**Kick-off: 32 mm flat brushless motor, 6 W**

Makers of small pumps, fans and camera gimbals keep asking us for a drive that fits behind a thin panel. We will develop a flat brushless pancake motor and sell it as a component. It will be built and tested on our own lines at 20,000 a year, about 400 a week, so fits must be gaugeable and loose wiring at assembly kept to a minimum.

**Ratings, from a 9 V bridge**
- 6 W highest shaft power; 8,400 rpm unloaded
- 8.9 mN m continuous, in 40 °C air, on a metal panel that takes heat away at 8 K/W
- 19 mN m at the start; the bridge limits current to 2.4 A
- Shaft load 5.5 N radial at the tip, and 3 N axial either way
- Detent torque no more than 1 mN m, for slow gimbal moves
- Rotor balance to ISO 21940, grade G6.3

**Room**
- Body diameter 32 mm, apart from the lead
- No more than 12 mm deep behind the mounting face
- Under 38 g

**Customer interfaces, fixed**
- Pilot 9 mm, 0 to -0.02, 2.3 mm high
- Three M2 screws on a 16 mm circle, entering 2 mm
- Plain 3 mm output shaft, 14.8 mm from the mounting face
- 11-way flat-cable socket, 1.0 mm pitch, for a 0.3 mm thick end, 95 mm from the motor's axis. Contacts in order: sensor supply, three open-drain position signals, ground, two for each phase
- The controller needs rotor position from standstill

The motor works indoors in clean, dry equipment. The customer's machine guards moving parts and holds the drive electronics.

**Cost**
Factory cost should stay under 15 euros, with tooling spread over three years. Choice of processes and suppliers is open.

**Design reasoning**

## What 12 mm of depth and 2.4 A ask for

Distances are along the axis from the mounting face, positive toward the rotor. The hard case is starting torque from 2.4 A in a shallow body. The second is a 5.5 N side load 14.8 mm in front of the mounting face. Slow gimbal moves also rule out strong detents.

## Where the rotor goes

| Choice | Option | Sized at the limits | Result |
|---|---|---|---|
| Layout | Rotor outside | Core radius 13.5 mm | Chosen |
| | Rotor inside | 16 less 0.8 shell, 1.7 yoke and 7.7 tooth and shoe leaves 5.8 mm | 43 % of the torque for the same flux density and current |
| | Disc rotor facing iron teeth | 0.5 T over a 27/14 mm ring pulls 42 N along the shaft | Swamps the 3 N axial load |
| Teeth | 6, each 3.3 mm | Room for four wire layers | Chosen |
| | 12, each 1.65 mm | 3.5 mm pitch at the coils' inner ends, 3.45 mm former | No room for wire there |
| Bearings | One in the boss, one inside the stator | 7.1 mm between centres | Chosen |
| | Two side by side in front | 3 mm between centres | 31 N on the front one, against 16 N |

Eight poles run round six teeth. Opposite teeth share a phase, so their radial pulls balance.

## Filling the depth

From the mounting face: flange 2.5 mm, adhesive film 0.1, flex circuit 0.2, gap 0.3, coils 6.4, gap 0.5, cup back 0.8. That makes 10.8 mm. A fifth wire layer would leave 0.05 mm to the flex and 0.25 mm to the turning cup, so the coils stop at four.

## Torque from the winding

The core is eight 0.35 mm sheets, 2.8 mm high, with a 0.3 mm radial gap to the magnet. I estimate 14 µWb through a coil.

- **Constant:** √3 × 2 coils × 53.5 turns × 14 µWb × 4 pole pairs × 0.955 = 9.9 mN m/A. At 9 V that gives about 8,400 rpm after losses.
- **Resistance:** 4 coils × 53.5 turns × 20.8 mm = 4.45 m of 0.0394 mm² copper, or about 2 Ω between terminals.
- **Continuous:** 8.9 mN m plus about 0.7 of losses takes 1.1 A warm. Copper loss is 1.1² × 2.7 Ω = 3.3 W. At an estimated 21 K/W the winding reaches about 110 °C, or 113 °C, at 27 K/W, when it holds that torque at rest. The formers bear 130 °C.
- **Start:** 2.4 A would give 24 mN m if the iron stayed linear. The teeth saturate, and I estimate a cold mean of 19 mN m, with 14.7 in the worst rotor position.

Detent torque sets the slot openings at 4.8 mm, where the pulls on a shoe's two tips cancel. Each pole fades into the next over 12°. I estimate 0.2 mN m, and under 0.5 at the worse end of the blend's tolerance.

## Carrying the shaft

Two 683 bearings, 3 × 7 × 3 mm, sit in one flange. The tip load acts 14 mm from the front bearing's centre: 5.5 × 21.1 / 7.1 = 16 N at the front and 5.5 × 14 / 7.1 = 11 N at the rear. Bending at the front bearing is 77 N mm / 2.66 mm³ = 29 MPa.

A wave washer pushes the rear outer ring back with 5 N. A push on the shaft goes into the front bearing's shoulder. A 3 N pull by itself is less than the preload, so no play opens. The washer's rate is 5 N / 0.08 mm = 63 N/mm; shims picked in 0.02 mm steps hold the preload within 1 N. The magnet is level with the core, so it adds no steady axial pull.

The shaft has two diameters. The 2.99 mm output end slips through the front inner ring, and the 3.003 mm journal grips it only over the last 3 mm.

## Steel where flux runs, aluminium for the flange

The cup returns the flux, so it is soft steel, with 1 mm of wall behind most of the magnet at an estimated 1.6 T. The flange carries no flux. In steel it would weigh about 16 g instead of 5.5 g and take the motor past 38 g.

The cost aim decides the cup's process. Turned from bar, about three quarters of the metal would become chips; drawn from sheet, only the back, the mouth and the seats need cutting.

| Piece | Material | Process |
|---|---|---|
| Flange | Aluminium 6061-T6 | Turned in two chuckings, then drilled and milled |
| Laminations | Electrical steel M270-35A | Progressive die, which also locks the stack |
| Insulators | PBT-GF30 | Injection moulded |
| Coils | Enamelled copper | Wound on the core, varnished |
| Flex circuit | Copper-clad polyimide | Etched and cut |
| Adhesive film | PET | Die-cut |
| Shaft | Stainless steel 420 | Turned, hardened, ground |
| Rotor hub | Mild steel S235 | Turned, plated, riveted |
| Rotor cup | Steel DC01 | Drawn, seats turned, nickel plated |
| Spacer | Brass C360 | Turned |

Turning suits the flange at this volume: a casting would still need its bearing and stator seats cut. Moulding asks for 0.8 mm walls, the thinnest our moulding shop runs. Bearings, Hall latches, terminal pins, shim, washer and the bonded neodymium ring are bought; the last three of these are made to our sizes.

## One flex instead of wires

Only 0.6 mm separates the flange from the coils, too little for a 0.8 mm rigid board. A 0.2 mm flex fits. It joins opposite coils, forms the star point and runs out as the lead, so nobody routes loose wires. Twelve pins in the front insulator take the coil ends and locate the flex.

Three Hall latches sit on it 30° apart, which is 120 electrical degrees. They read the magnet's end face across 0.5 mm and give 24 states a turn. A 0.1 mm stiffener brings the contact end to 0.3 mm.

## Closing it from behind

1. Press the pins into the front insulator, fit both insulators to the core, wind, solder and varnish.
2. Solder the flex, with its sensors, to the pins; lay on the film.
3. Bond the front bearing into the flange. Glue the stator on the tube, with its pegs in the flange.
4. Rivet hub to cup, glue in the magnet and magnetise it. Press the rear bearing and this bell on the shaft, add the spacer, and balance with putty.
5. Drop in shim and washer, then feed the rotor in from behind. A tube backs the front inner ring, so the press force bypasses the balls.

Service is by exchange: three screws and one socket. The glued and pressed motor is not opened.

## Check against the brief

| Target | Verdict |
|---|---|
| 32 mm diameter | Met: 32 mm |
| Depth under 12 mm | Met: 10.8 mm |
| Under 38 g | Met: about 32 g |
| Pilot, screws, shaft, socket and contact order | Met: pilot 9 mm, 0 to -0.02, 2.3 high; three M2 on 16 mm, 2.5 deep; shaft 2.99 mm, 14.8 long; 11 contacts, 1.0 pitch, 0.3 thick, in the order asked |
| Gaugeable fits | Limits set for the journal, 3.000 to 3.004 mm, and the rear seat, 7.005 to 7.014; the hub's press bore and the glued seats still need them |
| Socket at 95 mm | Met: lead ends at 108.5 mm |
| Position from standstill | Met: three Hall signals |
| 6 W, 8,400 rpm | 8,400 rpm to be tested; the estimate agrees. 6 W isn't shown: warm, 8.9 mN m at an estimated 5,100 rpm is 4.8 W. The peak up to 2.4 A must be worked out and tested; if it falls short, the winding must change |
| 8.9 mN m continuous at 40 °C | To be tested; up to 113 °C expected |
| 19 mN m at the start | Missed in the worst position: 14.7 mN m; the mean is 19 cold, 18.2 warm |
| 5.5 N radial | Met: 16 N on the front bearing, which bears about 110 N static; 29 MPa in the shaft, against over 200 for hardened 420 in fatigue |
| 3 N axial | Met both ways by itself: at least 4 N preload. Together with the full side load, play is to be tested |
| Detent under 1 mN m | To be tested; under 0.5 expected at worst |
| G6.3 | To be tested; 6.3 mm/s / 880 rad/s × 14 g allows 0.10 g mm, and we balance to 0.08 |
| Under 15 euros | Not costed; quotes, and tooling spread over 60,000 motors, must be added up before release. The drawn cup, die-locked core and single flex serve it |

Weak spots that remain:
- The 0.8 mm formers leave little copper in the slots, which limits torque.
- A pull of about 8 N lays the washer flat, after 0.05 mm of movement.
- The screw holes go through: a screw that stands out behind the 2.5 mm flange can pierce the flex and reach the winding. This stays open: 2.5 mm is too thin for a blind thread that takes 2 mm of screw, so the data sheet must cap the entry at 2.4 mm.
- The gap between flange and cup is open to chips; it relies on the clean equipment that the brief names.
- The winding's field makes two sensors switch late, by an estimated 11 electrical degrees at 2.4 A; the taller core has to make up for that too.

## Too weak a start from some rotor positions

Before release, core and magnet must grow taller, within the 1.2 mm of depth still free, until a warm sample starts with 19 mN m from every position at 2.4 A. With the same turns that leaves at most 8,400 × 14.7 / 19 = 6,500 rpm unloaded, so we first ask the buyer which may give way, the speed or the start from the worst positions; the current can't, as 2.4 A is all that two contacts a phase bear. The model doesn't have the taller core and magnet yet; its core is still 2.8 mm high.

design.py (build123d, millimetres) builds the pieces and their assembly, and ends with product, the parts list, where each made piece names the folder of its shop programs. Its other words: bodies: what moves as one, the first standing still; joins: how the copies of a body hold; joints: a tree, each at 0 in the pose drawn; flexible: thin and springy; cables: drawn only; order: each copy with the way it comes from, and how far; show: about six seconds of the product at work; stands: false if it is held, hung or bolted down; mounted: what a wall, door or bench holds; set: formed after fitting; part_of: the larger machine; in_place: wound, tied or threaded where it sits; carries: the load of its use; yearly: how many are made in a year; spec: the ratings, loads, sizes and flows of such a product; drives: what moves each axis; tools: tool points with their payload; tolerances: datums, sizes and fits that matter, by piece.

FILE: design.py
"""Flat outer-rotor brushless motor, 32 mm, 6 W: eight poles, six teeth, three Hall sensors, flex lead.

Most pieces are built about the motor's axis as z. Places along it count from the mounting face
toward the rotor; angles count from the tapped hole that lies opposite the lead.
"""
import math

from build123d import *


MOTOR_D = 32
MOTOR_L = 10.8  # mounting face to the back of the cup

# Shaft
SHAFT_D = 3
OUTPUT_D = SHAFT_D - 0.01  # the output end slides through the front inner ring
JOURNAL_D = SHAFT_D + 0.003  # k5, paired with graded bores to 3 to 5 micrometres tight: each inner ring holds 150 N
JOURNAL_LEAD = 0.3  # the cone between the two
SHAFT_OUT = 14.8  # in front of the mounting face
SHAFT_CHAMFER = 0.25
SHAFT_L = SHAFT_OUT + MOTOR_L  # it ends flush with the cup's back

# Ball bearings 683-ZZ, with 8 to 13 micrometres of radial play before they are pressed on
BEARING_D = 7
BEARING_W = 3
BEARING_EDGE = 0.1
INNER_RING_D = 4.3
SHIELD_BORE = 4.5
SHIELD_D = 5.7
SHIELD_SUNK = 0.2

# Preload of the rear bearing: 5 N once both inner rings stand against the spacer
WASHER_D = 6.9
WASHER_BORE = 5.8
WASHER_T = 0.15
WASHER_WAVES = 3
WASHER_HIGH = 0.2  # as fitted; a hard pull on the shaft lays it flat, with 8 N, and it springs back
WASHER_FREE = 0.28
SHIM_T = 0.15  # picked in steps of 0.02 to the gauged gap, which holds the preload within 1 N
SPACER_D = 4.2  # it touches the inner rings only
SPACER_BORE = 3.05

# Flange
FLANGE_T = 2.5
FLANGE_CHAMFER = 0.25
EDGE_BREAK = 0.1
BOSS_D = 9  # the pilot that the host locates on
BOSS_H = 2.3
SCREW_D = 2  # M2, for the host's three screws, which go 2 deep and 2.4 at most
SCREW_CIRCLE = 16
SCREW_COUNT = 3
SCREW_MOUTH = 2.3
PEG_HOLE_D = 1.4
PEG_CIRCLE = 10.8
PEG_COUNT = 3
SHOULDER_D = 9.2  # the stator stops on it
GLUE_PLAY = 0.04  # of the core on its tube and the magnet in its cup: neither can lie over 0.02 off centre
CORE_BORE = 8.7
TUBE_D = CORE_BORE - GLUE_PLAY  # the stator's seat
TUBE_END = 8
FRONT_SEAT_D = BEARING_D + 0.02  # room for the adhesive; preload and thrust press this ring on its shoulder
REAR_SEAT_D = BEARING_D + 0.01  # G6: the sprung ring slides
SEAT_CHAMFER = 0.2
LAND_D = 6.2  # between the seats; it touches the outer rings only
FRONT_BEARING_Z = -BOSS_H
REAR_BEARING_Z = TUBE_END - SEAT_CHAMFER - BEARING_W
WASHER_Z = REAR_BEARING_Z - WASHER_HIGH
SHIM_Z = WASHER_Z - SHIM_T
JOURNAL_Z = SHAFT_OUT + FRONT_BEARING_Z  # from the shaft's tip
SPACER_Z = FRONT_BEARING_Z + BEARING_W
SPACER_L = REAR_BEARING_Z - SPACER_Z
POCKET_D = 2.5  # in the back, clear of each terminal pin and its solder
POCKET_DEPTH = 1.2

# Stator core
TEETH = 6
TOOTH_ANGLE = 40  # the first tooth, and the first peg under it
SHEETS = 8
SHEET_T = 0.35
CORE_D = 27
CORE_Z = 4.9
CORE_H = SHEETS * SHEET_T
YOKE_R = 5.8  # to the flats that the teeth stand on
TOOTH_W = 3.3
SHOE_R = 11.4  # to the underside of the pole shoes
SHOE_FLAT = 4.8  # beyond this width they taper to their tips
SHOE_TIP = 0.6
SLOT_OPENING = 4.8  # at this width the pulls on a shoe's two tips cancel, and the detent torque stays under 0.5 mN m
CORE_CORNER = 0.2
LOCK_D = 1  # a half-sheared stud in each shoe locks a sheet to the next
LOCK_TIGHT = 0.02  # the stud is so much larger than the pit
LOCK_H = 0.2
LOCK_R = 12

# Insulator halves: the pegs' ends lie just under the mounting face
WALL = 0.8
LINER_PLAY = 0.1  # to the core, a side; the varnish fills it
LINER_H = CORE_H / 2 - 0.15  # both halves seat on the core before they meet
LINER_R = YOKE_R + LINER_PLAY
LINER_W = TOOTH_W + 2 * LINER_PLAY
CHEEK_R = SHOE_R - LINER_PLAY  # to its outer face
CHEEK_H = 1.9  # above the core's face
CHEEK_W = 8.4
FOOT_W = 6.6  # the middle of each front cheek stands on the flex
INSULATOR_BORE = SHOULDER_D + 0.3
PEG_D = PEG_HOLE_D - 0.2
PEG_TIP_D = 1.1
PEG_SUNK = 0.3  # under the mounting face

# Terminal pins, one at each end of a ledge that the front cheek lays on the shoe
PIN_D = 0.5
PIN_L = 3
PIN_KNURL_D = 0.6
PIN_SPAN = 8.4  # between the two of one coil
PIN_HOLE_D = PIN_D  # only the pin's knurl bites, so that the plastic doesn't crack
PIN_Z = CORE_Z - PIN_L  # pressed to the floor of its hole
LEDGE_W = PIN_D + 2 * WALL
LEDGE_H = 1  # the wire is wrapped between ledge and flex
LEDGE_R = CHEEK_R - WALL + LEDGE_W / 2  # to its middle
POST_D = 1.4  # under each hole

# Winding for 9 V: 53.5 turns a tooth, opposite teeth in series, star; wire of class 180, varnished on the core.
# With 14 microweber through a coil it has 9.9 mN m/A, and 2 ohm between terminals: 8,400 rpm unloaded, and
# warm, 8.9 mN m at 1.1 A and 5,100 rpm. Flanged to metal (8 K/W) in air of 40 C, it reaches 111 C running (21 K/W in all)
# and 113 C holding that torque at rest (27 K/W); the formers bear 130 C
WIRE_D = 0.25  # over the enamel; the copper is 0.224
LAYER_TURNS = (14, 13, 13, 13.5)  # inward and back, twice, clear of the start; the room between flex and cup takes no fifth layer
WRAP_TURNS = 2  # round each pin
WRAP_R = 0.4  # to the wire's middle; solder fills the wrap
WRAP_H = 0.85
COIL_EDGE = 0.2
LEAD_BEND = 0.4
LEAD_INSET = 0.2  # of each end's middle, in the bundle
COIL_R = LINER_R + WALL  # its inner end
COIL_L = CHEEK_R - WALL - COIL_R
COIL_BUILD = len(LAYER_TURNS) * WIRE_D
FORMER_W = LINER_W + 2 * WALL
FORMER_H = CORE_H + 2 * WALL

# Rotor cup
CUP_WALL = 1.2  # the sheet that it is drawn from
CUP_T = 0.8  # its back, faced down to leave the winding room
CUP_FILLET = 0.3  # inside
CUP_MOUTH_Z = 4.2
CUP_H = MOTOR_L - CUP_MOUTH_Z
CUP_CORNER = 1.1
CUP_LAND_D = 31.8  # the narrow turned land at the mouth
CUP_LAND_L = 0.8
CUP_LAND_RAMP = 0.1  # it runs out into the wall at 45 degrees, and tumbling rounds that edge
CUP_HOLE_D = 5.5
RIVET_SINK = 0.3

# Magnet ring: its end face lies in the gap
POLES = 8
POLE_BLEND = 12  # degrees over which each pole fades into the next, within 3; sharper poles cog
AIR_GAP = 0.3
MAGNET_BORE = CORE_D + 2 * AIR_GAP
MAGNET_SEAT_D = 30  # leaves 1 mm of steel behind the magnet, which carries its flux at 1.6 T
MAGNET_LEAD = 0.5  # the chamfer that leads it into the seat
MAGNET_D = MAGNET_SEAT_D - GLUE_PLAY
MAGNET_H = 4
MAGNET_Z = CORE_Z + (CORE_H - MAGNET_H) / 2  # level with the core, so that it doesn't pull along the shaft
MAGNET_SEAT_L = MAGNET_Z + MAGNET_H - CUP_MOUTH_Z

# Rotor hub
HUB_Z = REAR_BEARING_Z + BEARING_W
HUB_H = MOTOR_L - HUB_Z
HUB_BORE = SHAFT_D - 0.02  # reamed, press fit
HUB_NOSE_D = 4.2  # bears on the inner ring only
HUB_NOSE_H = 0.6
HUB_D = 7
HUB_SPIGOT_D = CUP_HOLE_D + 0.01  # pressed in, which centres the cup before the rivet is rolled
HUB_CHAMFER = 0.15

# Flex circuit
FILM_T = 0.1  # double-sided adhesive under the ring
FLEX_T = 0.2
FLEX_Z = FLANGE_T + FILM_T
FLEX_TOP = FLEX_Z + FLEX_T
FLEX_D = 31.8
FLEX_BORE = INSULATOR_BORE
FLEX_PIN_HOLE = PIN_D + 0.2  # plated
FILM_PIN_HOLE = 1.8  # clear of the solder, and over the pocket's edge
FLEX_NOTCH_W = PEG_HOLE_D + 0.1
FLEX_CORNER = 0.5
TAIL_W = 7
TAIL_END = 108.5  # from the axis
CONTACTS = 11  # the tip fits an 11-way FPC socket, pitch 1.0, for 0.3 thick
CONTACT_PITCH = 1
TIP_W = (CONTACTS + 1) * CONTACT_PITCH
TIP_L = 9
TIP_TAPER = 3
STIFFENER_T = 0.1

# Hall latches in SOT-23, under the magnet's end face, 120 electrical degrees apart
HALL_COUNT = 3
HALL_R = 13.6
HALL_ANGLE = 100
HALL_STEP = 120 / (POLES / 2)
HALL_BODY = (1.3, 2.9, 0.9)
HALL_LIFT = 0.1
HALL_SPAN = 2.4
HALL_PITCH = 1.9
HALL_LEAD_W = 0.4
HALL_LEAD_T = 0.12

# Limits of the fits, under and over the diameters as drawn, after plating
JOURNAL_BAND = [-0.003, 0.001]  # 3 k5
OUTPUT_BAND = [-0.005, 0.002]
BOSS_BAND = [-0.02, 0]
REAR_SEAT_BAND = [-0.005, 0.004]  # 7 G6
HUB_SPIGOT_BAND = [0, 0.012]
CUP_HOLE_BAND = [-0.02, 0]
PIN_HOLE_BAND = [0, 0.06]

TOOTH_ANGLES = [TOOTH_ANGLE + k * 360 / TEETH for k in range(TEETH)]
PIN_R = math.hypot(LEDGE_R, PIN_SPAN / 2)
PIN_ANGLE = math.degrees(math.atan2(PIN_SPAN / 2, LEDGE_R))  # to each side of its tooth
PIN_ANGLES = [a + side * PIN_ANGLE for a in TOOTH_ANGLES for side in (-1, 1)]
HALL_ANGLES = [HALL_ANGLE + k * HALL_STEP for k in range(HALL_COUNT)]
ON_FLOOR = (Align.CENTER, Align.CENTER, Align.MIN)
FROM_AXIS = (Align.MIN, Align.CENTER)


def polar(r, angle):
    return r * math.cos(math.radians(angle)), r * math.sin(math.radians(angle))


def pin_places(turned=0):
    """Where the terminal pins stand, seen from a piece that is turned so far."""
    return [polar(PIN_R, a - turned) for a in PIN_ANGLES]


def rim(part, d, z):
    """The circular edge of that diameter about the axis at that height."""
    circles = part.edges().filter_by(GeomType.CIRCLE)
    return circles.filter_by(lambda e: abs(2 * e.radius - d) < 1e-3 and (e.arc_center - Vector(0, 0, z)).length < 1e-3)


def make_flange():
    """Mounting flange with its pilot boss in front and the bearing tube behind."""
    with BuildPart() as flange:
        Cylinder(MOTOR_D / 2, FLANGE_T, align=ON_FLOOR)
        with BuildSketch():
            Circle(BOSS_D / 2)
        extrude(amount=-BOSS_H)
        Cylinder(SHOULDER_D / 2, CORE_Z, align=ON_FLOOR)
        Cylinder(TUBE_D / 2, TUBE_END, align=ON_FLOOR)
        # Two bearing seats, with a land between them
        with Locations((0, 0, -BOSS_H)):
            Cylinder(LAND_D / 2, BOSS_H + TUBE_END, align=ON_FLOOR, mode=Mode.SUBTRACT)
            Cylinder(FRONT_SEAT_D / 2, BEARING_W, align=ON_FLOOR, mode=Mode.SUBTRACT)
        with Locations((0, 0, SHIM_Z)):
            Cylinder(REAR_SEAT_D / 2, TUBE_END - SHIM_Z, align=ON_FLOOR, mode=Mode.SUBTRACT)
        chamfer(rim(flange, MOTOR_D, 0), FLANGE_CHAMFER)
        chamfer(rim(flange, MOTOR_D, FLANGE_T) + rim(flange, BOSS_D, -BOSS_H), EDGE_BREAK)
        chamfer(rim(flange, FRONT_SEAT_D, -BOSS_H) + rim(flange, REAR_SEAT_D, TUBE_END) + rim(flange, TUBE_D, TUBE_END), SEAT_CHAMFER)
        # Tapped holes for the host, and holes for the stator's pegs
        with Locations(Plane.XY.rotated((180, 0, 0))):
            with PolarLocations(SCREW_CIRCLE / 2, SCREW_COUNT):
                CounterSinkHole(SCREW_D / 2, SCREW_MOUTH / 2, FLANGE_T, counter_sink_angle=90)
        with PolarLocations(PEG_CIRCLE / 2, PEG_COUNT, TOOTH_ANGLE):
            Cylinder(PEG_HOLE_D / 2, FLANGE_T, align=ON_FLOOR, mode=Mode.SUBTRACT)
        # Pockets for the pins' tips
        with BuildSketch(Plane.XY.offset(FLANGE_T)):
            with Locations(pin_places()):
                Circle(POCKET_D / 2)
        extrude(amount=-POCKET_DEPTH, mode=Mode.SUBTRACT)
    return flange.part


def flex_ring():
    """The ring on the flange's back: clear of the tube and the pegs, and closed over the screw holes."""
    with BuildSketch() as ring:
        Circle(FLEX_D / 2)
        Circle(FLEX_BORE / 2, mode=Mode.SUBTRACT)
        with PolarLocations(PEG_CIRCLE / 2 - FLEX_NOTCH_W / 2, PEG_COUNT, TOOTH_ANGLE):
            SlotCenterToCenter(FLEX_NOTCH_W, FLEX_NOTCH_W, mode=Mode.SUBTRACT)
    return ring.sketch


def make_adhesive_film():
    """Double-sided film that holds the flex on the flange and insulates it."""
    with BuildPart() as film:
        with BuildSketch():
            add(flex_ring())
            with Locations(pin_places()):
                Circle(FILM_PIN_HOLE / 2, mode=Mode.SUBTRACT)
        extrude(amount=FILM_T)
    return film.part


def make_flex_circuit():
    """Ring, tail and contact tip in one film; the tail leaves toward -x. The pins clock it, and its sensors, to the teeth."""
    root, shoulder = -FLEX_D / 3, -TAIL_END + TIP_L
    with BuildPart() as flex:
        with BuildSketch() as outline:
            add(flex_ring())
            half = [(root, TAIL_W / 2), (shoulder + TIP_TAPER, TAIL_W / 2), (shoulder, TIP_W / 2), (-TAIL_END, TIP_W / 2)]
            Polygon(*half, *[(x, -y) for x, y in reversed(half)], align=None)
            fillet(outline.vertices().filter_by(lambda v: v.X < root), FLEX_CORNER)
            with Locations(pin_places()):
                Circle(FLEX_PIN_HOLE / 2, mode=Mode.SUBTRACT)
        extrude(amount=FLEX_T)
    return flex.part


def make_stiffener():
    """Backs the contacts, and brings the tip to the socket's 0.3."""
    with BuildPart() as stiffener:
        with BuildSketch():
            RectangleRounded(TIP_L, TIP_W, FLEX_CORNER)
        extrude(amount=STIFFENER_T)
    return stiffener.part


def make_hall_sensor():
    """SOT-23: supply and output on the +x side, ground on the -x side."""
    width, _, height = HALL_BODY
    knee, top = width / 2 + 2 * HALL_LEAD_T, HALL_LIFT + height / 2
    with BuildPart() as sensor:
        with Locations((0, 0, HALL_LIFT)):
            Box(*HALL_BODY, align=ON_FLOOR)
        for side, y in ((1, HALL_PITCH / 2), (1, -HALL_PITCH / 2), (-1, 0)):
            lead = [(0, top), (knee, top), (knee, HALL_LEAD_T), (HALL_SPAN / 2, HALL_LEAD_T), (HALL_SPAN / 2, 0),
                    (knee - HALL_LEAD_T, 0), (knee - HALL_LEAD_T, top - HALL_LEAD_T), (0, top - HALL_LEAD_T)]
            with BuildSketch(Plane.XZ.offset(-y)):
                Polygon(*[(side * x, z) for x, z in lead], align=None)
            extrude(amount=HALL_LEAD_W / 2, both=True)
    return sensor.part


def slot_outline():
    """The room between two teeth, on +x: from the yoke's corner out through the opening between the shoes."""
    half = 180 / TEETH
    tip = math.sqrt(CORE_D**2 - SLOT_OPENING**2) / 2 - SHOE_TIP
    flank = [Vector(r, -y).rotate(Axis.Z, half) for r, y in ((YOKE_R, TOOTH_W / 2), (SHOE_R, TOOTH_W / 2), (SHOE_R, SHOE_FLAT / 2))]
    side = [*((p.X, p.Y) for p in flank), (tip, SLOT_OPENING / 2), (CORE_D / 2 + SHEET_T, SLOT_OPENING / 2)]
    with BuildSketch() as slot:
        Polygon((YOKE_R / math.cos(math.radians(half)), 0), *[(x, -y) for x, y in side], *reversed(side), align=None)
        fillet(slot.vertices(), CORE_CORNER)
    return slot.sketch


def make_end_lamination():
    """The last sheet of the core, pierced for the studs of the one before: a six-sided yoke, and six teeth, the first on +x."""
    slot = slot_outline()
    with BuildPart() as lamination:
        with BuildSketch():
            Circle(CORE_D / 2)
            Circle(CORE_BORE / 2, mode=Mode.SUBTRACT)
            with PolarLocations(0, TEETH, 180 / TEETH):
                add(slot, mode=Mode.SUBTRACT)
            with PolarLocations(LOCK_R, TEETH):
                Circle(LOCK_D / 2, mode=Mode.SUBTRACT)
        extrude(amount=SHEET_T)
    return lamination.part


def make_lamination():
    """The other sheets: their slugs are sheared only half through, which leaves a pit below and a stud above."""
    with BuildPart() as lamination:
        add(make_end_lamination())
        with BuildSketch(Plane.XY.offset(LOCK_H)):
            with PolarLocations(LOCK_R, TEETH):
                Circle((LOCK_D + LOCK_TIGHT) / 2)
        extrude(amount=SHEET_T)
    return lamination.part


def insulator_half(cheek_h):
    """Half a coil former for each tooth, on one hub. The core's face lies at z = 0, and the liners hang into the slots."""
    with BuildPart() as half:
        # Hub, and the outer cheeks
        with BuildSketch(Plane.XY.offset(-LINER_H)):
            RegularPolygon(COIL_R, TEETH, major_radius=False, rotation=180 / TEETH)
        extrude(amount=LINER_H + CHEEK_H)
        with BuildSketch(Plane.XY.offset(-LINER_H)):
            with PolarLocations(CHEEK_R - WALL, TEETH):
                Rectangle(WALL, CHEEK_W, align=FROM_AXIS)
        extrude(amount=LINER_H + cheek_h)
        # Saddles over the teeth, rounded for the wire
        for k in range(TEETH):
            with BuildSketch(Plane.YZ.rotated((0, 0, k * 360 / TEETH)).offset(COIL_R)) as saddle:
                with Locations((0, -LINER_H)):
                    Rectangle(FORMER_W, LINER_H + WALL, align=(Align.CENTER, Align.MIN))
                fillet(saddle.vertices().group_by(Axis.Y)[-1], WALL)
            extrude(amount=COIL_L)
        # Room for the core
        with BuildSketch() as room:
            RegularPolygon(LINER_R, TEETH, major_radius=False, rotation=180 / TEETH)
            with PolarLocations(0, TEETH):
                Rectangle(CHEEK_R, LINER_W, align=FROM_AXIS)
            with PolarLocations(CHEEK_R, TEETH):
                Rectangle(WALL, CHEEK_W, align=FROM_AXIS)
            fillet(room.vertices().filter_by(lambda v: YOKE_R < math.hypot(v.X, v.Y) < SHOE_R + WALL / 4), CORE_CORNER)
        extrude(amount=-LINER_H, mode=Mode.SUBTRACT)
        # The hub is cored out to an even wall, and bored for the tube
        with BuildSketch(Plane.XY.offset(WALL)) as pocket:
            RegularPolygon(LINER_R, TEETH, major_radius=False, rotation=180 / TEETH)
            fillet(pocket.vertices(), WALL)
        extrude(amount=CHEEK_H, mode=Mode.SUBTRACT)
        fillet(half.faces().filter_by(Plane.XY).sort_by_distance((0, 0, WALL))[0].edges(), WALL / 2)
        Cylinder(INSULATOR_BORE / 2, WALL, align=ON_FLOOR, mode=Mode.SUBTRACT)
    return half.part


def make_rear_insulator():
    with BuildPart() as insulator:
        add(insulator_half(CHEEK_H))
    return insulator.part


def make_front_insulator():
    """The half toward the flange: it carries the terminal pins and the flex, and its three pegs clock the stator on the flange."""
    with BuildPart() as insulator:
        add(insulator_half(LEDGE_H))
        # Ledges and posts lie behind the cheeks' inner faces, out of the wire's way
        with BuildSketch():
            with PolarLocations(LEDGE_R, TEETH):
                SlotCenterToCenter(PIN_SPAN, LEDGE_W, rotation=90)
            with Locations(pin_places(TOOTH_ANGLE)):
                Circle(PIN_HOLE_D / 2, mode=Mode.SUBTRACT)
        extrude(amount=LEDGE_H)
        with BuildSketch():
            with PolarLocations(CHEEK_R, TEETH):
                with GridLocations(0, PIN_SPAN, 1, 2):
                    Circle(POST_D / 2)
        extrude(amount=-LINER_H)
        # Feet for the flex; each coil's ends pass round one
        with BuildSketch(Plane.XY.offset(LEDGE_H)):
            with PolarLocations(CHEEK_R - WALL, TEETH):
                Rectangle(WALL, FOOT_W, align=FROM_AXIS)
        extrude(amount=CORE_Z - FLEX_TOP - LEDGE_H)
        # Pegs
        with BuildSketch(Plane.XY.offset(WALL)):
            with PolarLocations(PEG_CIRCLE / 2, PEG_COUNT):
                Circle(PEG_D / 2)
                Rectangle(LINER_R - PEG_CIRCLE / 2, PEG_D, align=FROM_AXIS)
        extrude(amount=CHEEK_H - WALL)
        with Locations((0, 0, CHEEK_H)):
            with PolarLocations(PEG_CIRCLE / 2, PEG_COUNT):
                Cone(PEG_D / 2, PEG_TIP_D / 2, CORE_Z - CHEEK_H - PEG_SUNK, align=ON_FLOOR)
    return insulator.part


def make_terminal_pin():
    with BuildPart() as pin:
        Cylinder(PIN_D / 2, PIN_L, align=ON_FLOOR)
        chamfer(pin.edges().filter_by(GeomType.CIRCLE), EDGE_BREAK)
    return pin.part


def coil_leads():
    """Start and finish, each as its pin and the wire's corners: out of the winding, round the foot, to where it meets its wrap."""
    level, end = -CORE_H / 2 - LEDGE_H - (WRAP_H - WRAP_TURNS * WIRE_D) / 2, COIL_L - LEAD_INSET
    first_pin, last_pin = (Vector(side * PIN_SPAN / 2, level, LEDGE_R - COIL_R) for side in (1, -1))
    first, last = FORMER_W / 2 + LEAD_INSET, -FORMER_W / 2 - COIL_BUILD + LEAD_INSET
    start = [(first, -CORE_H / 2, end), (first, level, end), (first_pin.X - WRAP_R, level, end), first_pin - (WRAP_R, 0, 0)]
    to_pin = last_pin - (last, level, end)
    aside = math.asin(WRAP_R / to_pin.length)
    finish = [(last, -CORE_H / 2, end), (last, level, end), last_pin - to_pin + to_pin.rotate(Axis.Y, math.degrees(aside)) * math.cos(aside)]
    return [(pin, [Vector(corner) for corner in corners]) for pin, corners in ((first_pin, start), (last_pin, finish))]


def make_coil():
    """Four layers of enamelled wire, drawn as one ring, and its two ends, each wrapped round a pin; z runs outward along the tooth."""
    with BuildPart() as coil:
        with BuildSketch():
            RectangleRounded(FORMER_W + 2 * COIL_BUILD, FORMER_H + 2 * COIL_BUILD, WALL + COIL_BUILD)
            RectangleRounded(FORMER_W, FORMER_H, WALL, mode=Mode.SUBTRACT)
        extrude(amount=COIL_L)
        fillet([edge for face in coil.faces().filter_by(Plane.XY) for edge in face.outer_wire().edges()], COIL_EDGE)
        for pin, corners in coil_leads():
            with BuildLine() as lead:
                FilletPolyline(*corners, radius=LEAD_BEND)
            with BuildSketch(Plane(corners[0], z_dir=corners[1] - corners[0])):
                Circle(WIRE_D / 2)
            sweep(path=lead.wire())
            with BuildSketch(Plane.XZ.offset(CORE_H / 2 + LEDGE_H)):
                with Locations((pin.X, pin.Z)):
                    Circle(2 * WRAP_R - PIN_D / 2)
                    Circle(PIN_D / 2, mode=Mode.SUBTRACT)
            extrude(amount=WRAP_H)
    return coil.part


def make_bearing_inner_ring():
    with BuildPart() as ring:
        Cylinder(INNER_RING_D / 2, BEARING_W, align=ON_FLOOR)
        Hole(SHAFT_D / 2)
        chamfer(rim(ring, SHAFT_D, 0) + rim(ring, SHAFT_D, BEARING_W), BEARING_EDGE)
    return ring.part


def make_bearing_outer_ring():
    """With its two shields."""
    with BuildPart() as ring:
        Cylinder(BEARING_D / 2, BEARING_W, align=ON_FLOOR)
        Hole(SHIELD_BORE / 2)
        with Locations((0, 0, 0), (0, 0, BEARING_W)):
            Cylinder(SHIELD_D / 2, 2 * SHIELD_SUNK, mode=Mode.SUBTRACT)
        chamfer(rim(ring, BEARING_D, 0) + rim(ring, BEARING_D, BEARING_W), BEARING_EDGE)
    return ring.part


def make_shim():
    """Keeps the wave washer off the aluminium."""
    with BuildPart() as shim:
        Cylinder(WASHER_D / 2, SHIM_T, align=ON_FLOOR)
        Hole(WASHER_BORE / 2)
    return shim.part


def wave(radius):
    swing = (WASHER_HIGH - WASHER_T) / 2
    points = [(*polar(radius, a), swing + swing * math.cos(math.radians(WASHER_WAVES * a))) for a in range(0, 360, 10)]
    return Edge.make_spline(points, periodic=True)


def make_wave_washer():
    """At its working height."""
    with BuildPart() as washer:
        underside = Face.make_surface_from_curves(wave(WASHER_BORE / 2), wave(WASHER_D / 2))
        extrude(underside, amount=WASHER_T, dir=(0, 0, 1))
    return washer.part


def make_spacer():
    """The stop for the front inner ring as it is pressed on."""
    with BuildPart() as spacer:
        Cylinder(SPACER_D / 2, SPACER_L, align=ON_FLOOR)
        Hole(SPACER_BORE / 2)
        chamfer(spacer.edges().filter_by(GeomType.CIRCLE), EDGE_BREAK)
    return spacer.part


def make_shaft():
    """The output end at z = 0; the journal begins inside the front bearing."""
    with BuildPart() as shaft:
        with BuildSketch(Plane.XZ):
            Polygon((0, 0), (OUTPUT_D / 2, 0), (OUTPUT_D / 2, JOURNAL_Z), (JOURNAL_D / 2, JOURNAL_Z + JOURNAL_LEAD),
                    (JOURNAL_D / 2, SHAFT_L), (0, SHAFT_L), align=None)
        revolve(axis=Axis.Z)
        chamfer(rim(shaft, OUTPUT_D, 0) + rim(shaft, JOURNAL_D, SHAFT_L), SHAFT_CHAMFER)
    return shaft.part


def make_rotor_hub():
    """Pressed on the shaft, and riveted flush into the cup; its nose lies at z = 0."""
    seat = HUB_H - CUP_T
    with BuildPart() as hub:
        Cylinder(HUB_NOSE_D / 2, HUB_NOSE_H, align=ON_FLOOR)
        with Locations((0, 0, HUB_NOSE_H)):
            Cylinder(HUB_D / 2, seat - HUB_NOSE_H, align=ON_FLOOR)
        with Locations((0, 0, seat)):
            Cylinder(HUB_SPIGOT_D / 2, CUP_T, align=ON_FLOOR)
        with Locations((0, 0, HUB_H - RIVET_SINK)):
            Cone(HUB_SPIGOT_D / 2, HUB_SPIGOT_D / 2 + RIVET_SINK, RIVET_SINK, align=ON_FLOOR)
        Hole(HUB_BORE / 2)
        chamfer(rim(hub, HUB_BORE, 0) + rim(hub, HUB_D, HUB_NOSE_H), HUB_CHAMFER)
    return hub.part


def make_rotor_cup():
    """The magnet's return path: its back at z = 0, its mouth up."""
    with BuildPart() as cup:
        # Drawn, with its back faced
        Cylinder(MOTOR_D / 2, CUP_H, align=ON_FLOOR)
        fillet(rim(cup, MOTOR_D, 0), CUP_CORNER)
        with Locations((0, 0, CUP_T)):
            Cylinder(MOTOR_D / 2 - CUP_WALL, CUP_H, align=ON_FLOOR, mode=Mode.SUBTRACT)
        fillet(rim(cup, MOTOR_D - 2 * CUP_WALL, CUP_T), CUP_FILLET)
        # Land, magnet seat and hub hole are turned true to each other
        with BuildSketch(Plane.XZ):
            Polygon((CUP_LAND_D / 2, CUP_H), (CUP_LAND_D / 2, CUP_H - CUP_LAND_L + CUP_LAND_RAMP),
                    (MOTOR_D / 2, CUP_H - CUP_LAND_L), (MOTOR_D / 2, CUP_H), align=None)
        revolve(axis=Axis.Z, mode=Mode.SUBTRACT)
        with BuildSketch(Plane.XY.offset(CUP_H)):
            Circle(MAGNET_SEAT_D / 2)
        extrude(amount=-MAGNET_SEAT_L, mode=Mode.SUBTRACT)
        chamfer(rim(cup, MAGNET_SEAT_D, CUP_H), MAGNET_LEAD)
        chamfer(rim(cup, CUP_LAND_D, CUP_H), EDGE_BREAK)
        Hole(CUP_HOLE_D / 2)
        chamfer(rim(cup, CUP_HOLE_D, 0), RIVET_SINK)
    return cup.part


def make_magnet_ring():
    with BuildPart() as magnet:
        Cylinder(MAGNET_D / 2, MAGNET_H, align=ON_FLOOR)
        Hole(MAGNET_BORE / 2)
    return magnet.part


MOTOR = Pos(0, 0, MOTOR_D / 2) * Plane.YZ.location
OVER = Rot(180, 0, 0)


def at(z, angle=0):
    return MOTOR * Pos(0, 0, z) * Rot(0, 0, angle)


def point(r, angle, z):
    return [round(v, 3) for v in (MOTOR * Pos(*polar(r, angle), z)).position]


if __name__ == "__main__":
    lamination, coil, pin, sensor = make_lamination(), make_coil(), make_terminal_pin(), make_hall_sensor()
    inner_ring, outer_ring = make_bearing_inner_ring(), make_bearing_outer_ring()
    assembly = Compound(children=[
        at(0) * make_flange(),  # Flange-1
        at(FLANGE_T) * make_adhesive_film(),  # Adhesive film-1
        at(FLEX_Z) * make_flex_circuit(),  # Flex circuit-1
        at(FLEX_Z - STIFFENER_T) * Pos(-TAIL_END + TIP_L / 2, 0) * make_stiffener(),  # Stiffener-1
        *[at(FLEX_TOP, a) * Pos(HALL_R, 0) * sensor for a in HALL_ANGLES],  # Hall sensor
        *[at(CORE_Z + k * SHEET_T, TOOTH_ANGLE) * lamination for k in range(SHEETS - 1)],  # Lamination
        at(CORE_Z + CORE_H - SHEET_T, TOOTH_ANGLE) * make_end_lamination(),  # End lamination-1
        at(CORE_Z, TOOTH_ANGLE) * OVER * make_front_insulator(),  # Front insulator-1
        at(CORE_Z + CORE_H, TOOTH_ANGLE) * make_rear_insulator(),  # Rear insulator-1
        *[at(PIN_Z, a) * Pos(PIN_R, 0) * pin for a in PIN_ANGLES],  # Terminal pin
        *[at(CORE_Z + CORE_H / 2, a) * Plane.YZ.offset(COIL_R).location * coil for a in TOOTH_ANGLES],  # Coil
        *[at(z) * outer_ring for z in (FRONT_BEARING_Z, REAR_BEARING_Z)],  # Bearing outer ring
        *[at(z) * inner_ring for z in (FRONT_BEARING_Z, REAR_BEARING_Z)],  # Bearing inner ring
        at(SHIM_Z) * make_shim(),  # Shim-1
        at(WASHER_Z) * make_wave_washer(),  # Wave washer-1
        at(SPACER_Z) * make_spacer(),  # Spacer-1
        at(-SHAFT_OUT) * make_shaft(),  # Shaft-1
        at(HUB_Z) * make_rotor_hub(),  # Rotor hub-1
        at(MOTOR_L) * OVER * make_rotor_cup(),  # Rotor cup-1
        at(MAGNET_Z) * make_magnet_ring(),  # Magnet ring-1
    ])

FRONT, REAR = [-1, 0, 0], [1, 0, 0]
SHEET_NAMES = [f"Lamination-{k + 1}" for k in range(SHEETS - 1)] + ["End lamination-1"]
PIN_NAMES = [f"Terminal pin-{k + 1}" for k in range(len(PIN_ANGLES))]
COIL_NAMES = [f"Coil-{k + 1}" for k in range(TEETH)]
SENSOR_NAMES = [f"Hall sensor-{k + 1}" for k in range(HALL_COUNT)]
VOLTS, PEAK_A, RATED_NM, PEAK_NM, FREE_RPM = 9, 2.4, 0.0089, 0.019, 8400
RADIAL_N, AXIAL_N = 5.5, 3
SHAFT_TIP = point(0, 0, -SHAFT_OUT)
ON_OUTPUT, ON_JOURNAL = [OUTPUT_D / 2, 0, JOURNAL_Z / 2], [JOURNAL_D / 2, 0, (JOURNAL_Z + SHAFT_L) / 2]

product = {
    "name": "Flat outer-rotor brushless motor, 32 mm, 6 W",
    "yearly": 20000,
    "pieces": {  # shim, wave washer and magnet ring are ordered to these sizes, not from stock
        "Flange": {"folder": "flange", "material": "aluminium 6061-T6", "finish": "bright aluminium"},
        "Adhesive film": {"folder": "adhesive_film", "material": "PET", "finish": "#8c3a1e plastic"},  # with acrylic adhesive on both faces
        "Flex circuit": {"folder": "flex_circuit", "material": "copper-clad polyimide", "finish": "#c8731e plastic", "flexible": True},
        "Stiffener": {"folder": "stiffener", "material": "PET", "finish": "#a85a14 plastic"},
        "Hall sensor": {"bought": "Hall latch sensor DRV5013FA, 1.3 mT, SOT-23, 2.5 to 38 V, 3 mA", "finish": "black plastic", "grams": 0.01},
        "Lamination": {"folder": "lamination", "material": "electrical steel M270-35A", "finish": "grey steel"},
        "End lamination": {"folder": "end_lamination", "material": "electrical steel M270-35A", "finish": "grey steel"},
        "Front insulator": {"folder": "front_insulator", "material": "PBT-GF30", "finish": "black plastic"},
        "Rear insulator": {"folder": "rear_insulator", "material": "PBT-GF30", "finish": "black plastic"},
        "Terminal pin": {"bought": f"bobbin terminal pin {PIN_D} x {PIN_L}, root knurled to {PIN_KNURL_D}, tinned", "material": "phosphor bronze", "finish": "tin", "grams": 0.005},
        "Coil": {"folder": "coil", "material": "copper", "finish": "copper", "flexible": True},  # enamelled wire, stiff once it is varnished
        "Bearing outer ring": {"bought": "BEARING 683"},
        "Bearing inner ring": {"bought": "BEARING 683"},
        "Shim": {"bought": f"shim ring {WASHER_BORE} x {WASHER_D} x {SHIM_T}, steel", "material": "steel strip, cold rolled", "finish": "steel", "grams": 0.013},
        "Wave washer": {"bought": f"wave spring washer for bearing 683, {WASHER_D} x {WASHER_BORE} x {WASHER_T}, free height {WASHER_FREE}, 5 N", "material": "spring steel", "finish": "bright steel", "grams": 0.013, "flexible": True},
        "Spacer": {"folder": "spacer", "material": "brass C360", "finish": "brass"},
        "Shaft": {"folder": "shaft", "material": "stainless steel 420", "finish": "polished stainless steel"},
        "Rotor hub": {"folder": "rotor_hub", "material": "mild steel S235", "finish": "nickel", "set": True},
        "Rotor cup": {"folder": "rotor_cup", "material": "steel DC01", "finish": "nickel"},
        "Magnet ring": {"bought": f"ring magnet {MAGNET_D:g} x {MAGNET_BORE:g} x {MAGNET_H}, for {POLES} poles inside with {POLE_BLEND} deg blends, bonded neodymium 0.68 T, epoxy coated", "material": "bonded neodymium", "finish": "#34322f paint", "grams": 2.5},
    },
    "bodies": {
        "stator": ["Flange-1"],
        "rotor": ["Rotor cup-1", "Magnet ring-1", "Rotor hub-1", "Shaft-1", "Spacer-1", "Bearing inner ring-1", "Bearing inner ring-2"],
    },
    "joins": [
        ["Adhesive film-1", "Flange-1", "glue"],
        ["Flex circuit-1", "Adhesive film-1", "glue"],
        ["Stiffener-1", "Flex circuit-1", "glue"],
        *[[name, "Flex circuit-1", "solder"] for name in SENSOR_NAMES],
        *[[a, b, "press"] for a, b in zip(SHEET_NAMES, SHEET_NAMES[1:])],  # stud in pit
        *[[name, "Flange-1", "glue"] for name in SHEET_NAMES],  # one bond, of the whole stack
        *[[name, half, "glue"] for name in COIL_NAMES for half in ("Front insulator-1", "Rear insulator-1")],  # wound tight and varnished
        *[[name, "Front insulator-1", "press"] for name in PIN_NAMES],
        *[[COIL_NAMES[k // 2], name, "solder"] for k, name in enumerate(PIN_NAMES)],
        *[[name, "Flex circuit-1", "solder"] for name in PIN_NAMES],
        ["Bearing outer ring-1", "Flange-1", "glue"],  # retaining compound
        ["Bearing inner ring-1", "Shaft-1", "press"],
        ["Bearing inner ring-2", "Shaft-1", "press"],
        ["Shaft-1", "Rotor hub-1", "press"],
        ["Rotor hub-1", "Rotor cup-1", "stake"],
        ["Magnet ring-1", "Rotor cup-1", "glue"],
    ],
    "joints": [{"name": "shaft", "type": "hinge", "on": "stator", "moves": "rotor", "at": point(0, 0, 0), "axis": REAR}],
    "drives": [{"joint": "shaft", "by": ["Lamination-4", "Magnet ring-1"], "rated": RATED_NM, "peak": PEAK_NM, "speed": FREE_RPM * 6, "brake": False}],  # the whole wound core acts
    "tools": [{"on": "Shaft-1", "at": SHAFT_TIP, "payload_kg": round(RADIAL_N / 9.81, 2)}],  # the shaft's radial load
    # Phases U, V, W: 9 V from the host's six-transistor bridge, 1.1 A running and 2.4 A at the start. Contacts 6 to 11,
    #   two a phase, and a 1.1 mm track each lead to coils 3, 4 and 5; the flex links these to coils 6, 1 and 2, and forms the star.
    # Sensor supply: 4.5 to 24 V from the host, 10 mA, on contact 1, with ground on contact 5; 100 nF at each sensor.
    # Hall sensors 1, 2, 3: open drain, on contacts 4, 3, 2, to the host's commutation inputs. Electrically they stand on
    #   the axes of phases W, V, U, and so switch as the line voltages U-V, W-U, V-W pass zero.
    # The host's bridge pulses the current down to 2.4 A, which is the 2 A rms a phase that two contacts bear, and stops
    #   the motor; it cuts a blocked rotor off within 0.5 s. The peak torque is the mean over the six commutation steps.
    # The flex is the only lead; each coil reaches it through its two terminal pins.
    "cables": [],
    "order": [
        {"group": "flex", "steps": [
            {"put": ["Flex circuit-1"]},
            {"put": SENSOR_NAMES, "from": REAR, "travel": 5},
            {"put": ["Stiffener-1"], "from": FRONT, "travel": 5}]},
        {"group": "core", "steps": [  # the die stacks and locks the sheets as it blanks them, and gives out whole cores
            {"put": SHEET_NAMES[-1:]},
            *[{"put": [name], "from": FRONT, "travel": 5} for name in reversed(SHEET_NAMES[:-1])]]},
        {"group": "pinned insulator", "steps": [
            {"put": ["Front insulator-1"]},
            {"put": PIN_NAMES, "from": FRONT, "travel": 5}]},
        {"group": "wound core", "steps": [
            {"put": ["@core"]},
            {"put": ["@pinned insulator"], "from": FRONT, "travel": 8},
            {"put": ["Rear insulator-1"], "from": REAR, "travel": 8},
            {"put": COIL_NAMES, "in_place": "wound"},  # from pin to pin; the wraps are soldered, and the coils varnished
            {"put": ["@flex"], "from": FRONT, "travel": 8},  # over the pins, which are soldered on its open underside
            {"put": ["Adhesive film-1"], "from": FRONT, "travel": 8}]},
        {"group": "bell", "steps": [
            {"put": ["Rotor cup-1"]},
            {"put": ["Rotor hub-1"], "from": FRONT, "travel": 10},
            {"put": ["Magnet ring-1"], "from": FRONT, "travel": 10}]},  # glued on a mandrel in the hub's bore, and magnetised after
        {"group": "rotor", "steps": [  # then balanced to G6.3, 0.08 g mm, with putty in the free corner behind the magnet
            {"put": ["Shaft-1"]},
            {"put": ["Bearing outer ring-2", "Bearing inner ring-2"], "from": REAR, "travel": 8},
            {"put": ["@bell"], "from": REAR, "travel": 10},
            {"put": ["Spacer-1"], "from": FRONT, "travel": 25}]},
        {"put": ["Flange-1"]},
        {"put": ["Bearing outer ring-1", "Bearing inner ring-1"], "from": FRONT, "travel": 8},
        {"put": ["@wound core"], "from": REAR, "travel": 12},  # the pegs are 2 deep in the flange before the film touches it
        {"put": ["Shim-1"], "from": REAR, "travel": 8},
        {"put": ["Wave washer-1"], "from": REAR, "travel": 8},
        # The front bearing guides the shaft before the magnet reaches the core. For the last 3 mm a tube backs its
        # inner ring, so that no force passes the balls, and the press stops on the spacer.
        {"put": ["@rotor"], "from": REAR, "travel": 30},
    ],
    "show": [
        {"move": {"shaft": 360}, "seconds": 1.5},
        {"move": {"shaft": 2520}, "seconds": 2.5, "steady": True},
        {"move": {"shaft": 1440}, "seconds": 2},
    ],
    "tolerances": {
        "Shaft": {"datums": [ON_JOURNAL], "features": [{"at": ON_OUTPUT, "size": OUTPUT_BAND}, {"at": ON_JOURNAL, "size": JOURNAL_BAND}]},
        "Flange": {"features": [
            {"at": [0, 0, -BOSS_H / 2], "d": BOSS_D, "size": BOSS_BAND},
            {"at": [REAR_SEAT_D / 2, 0, REAR_BEARING_Z + BEARING_W / 2], "size": REAR_SEAT_BAND}]},
        "Rotor hub": {"features": [{"at": [HUB_SPIGOT_D / 2, 0, HUB_H - (CUP_T + RIVET_SINK) / 2], "size": HUB_SPIGOT_BAND}]},
        "Rotor cup": {"features": [{"at": [CUP_HOLE_D / 2, 0, (CUP_T + RIVET_SINK) / 2], "size": CUP_HOLE_BAND}]},
        "Front insulator": {"features": [{"at": [x, y, LEDGE_H / 2], "size": PIN_HOLE_BAND} for x, y in pin_places(TOOTH_ANGLE)]},
    },
    "stands": False,
    "mounted": ["Flange-1"],
    "part_of": "small pump, fan or gimbal",
    "carries": [{"on": ["Shaft-1"], "newtons": RADIAL_N}],
    "spec": {
        "grams": 32, "volts": VOLTS, "watts": 6,
        "size": [SHAFT_L, TAIL_END + MOTOR_D / 2, MOTOR_D],
        "mates": [["Flange-1", f"M{SCREW_D}"], ["Flange-1", f"PCD {SCREW_CIRCLE}"]],
        "loads": [{"on": "Shaft-1", "newtons": RADIAL_N, "way": [0, 0, -1], "at": SHAFT_TIP},
                  {"on": "Shaft-1", "newtons": AXIAL_N, "way": REAR, "at": SHAFT_TIP},
                  {"joint": "shaft", "newton_metres": PEAK_NM}],
    },
}
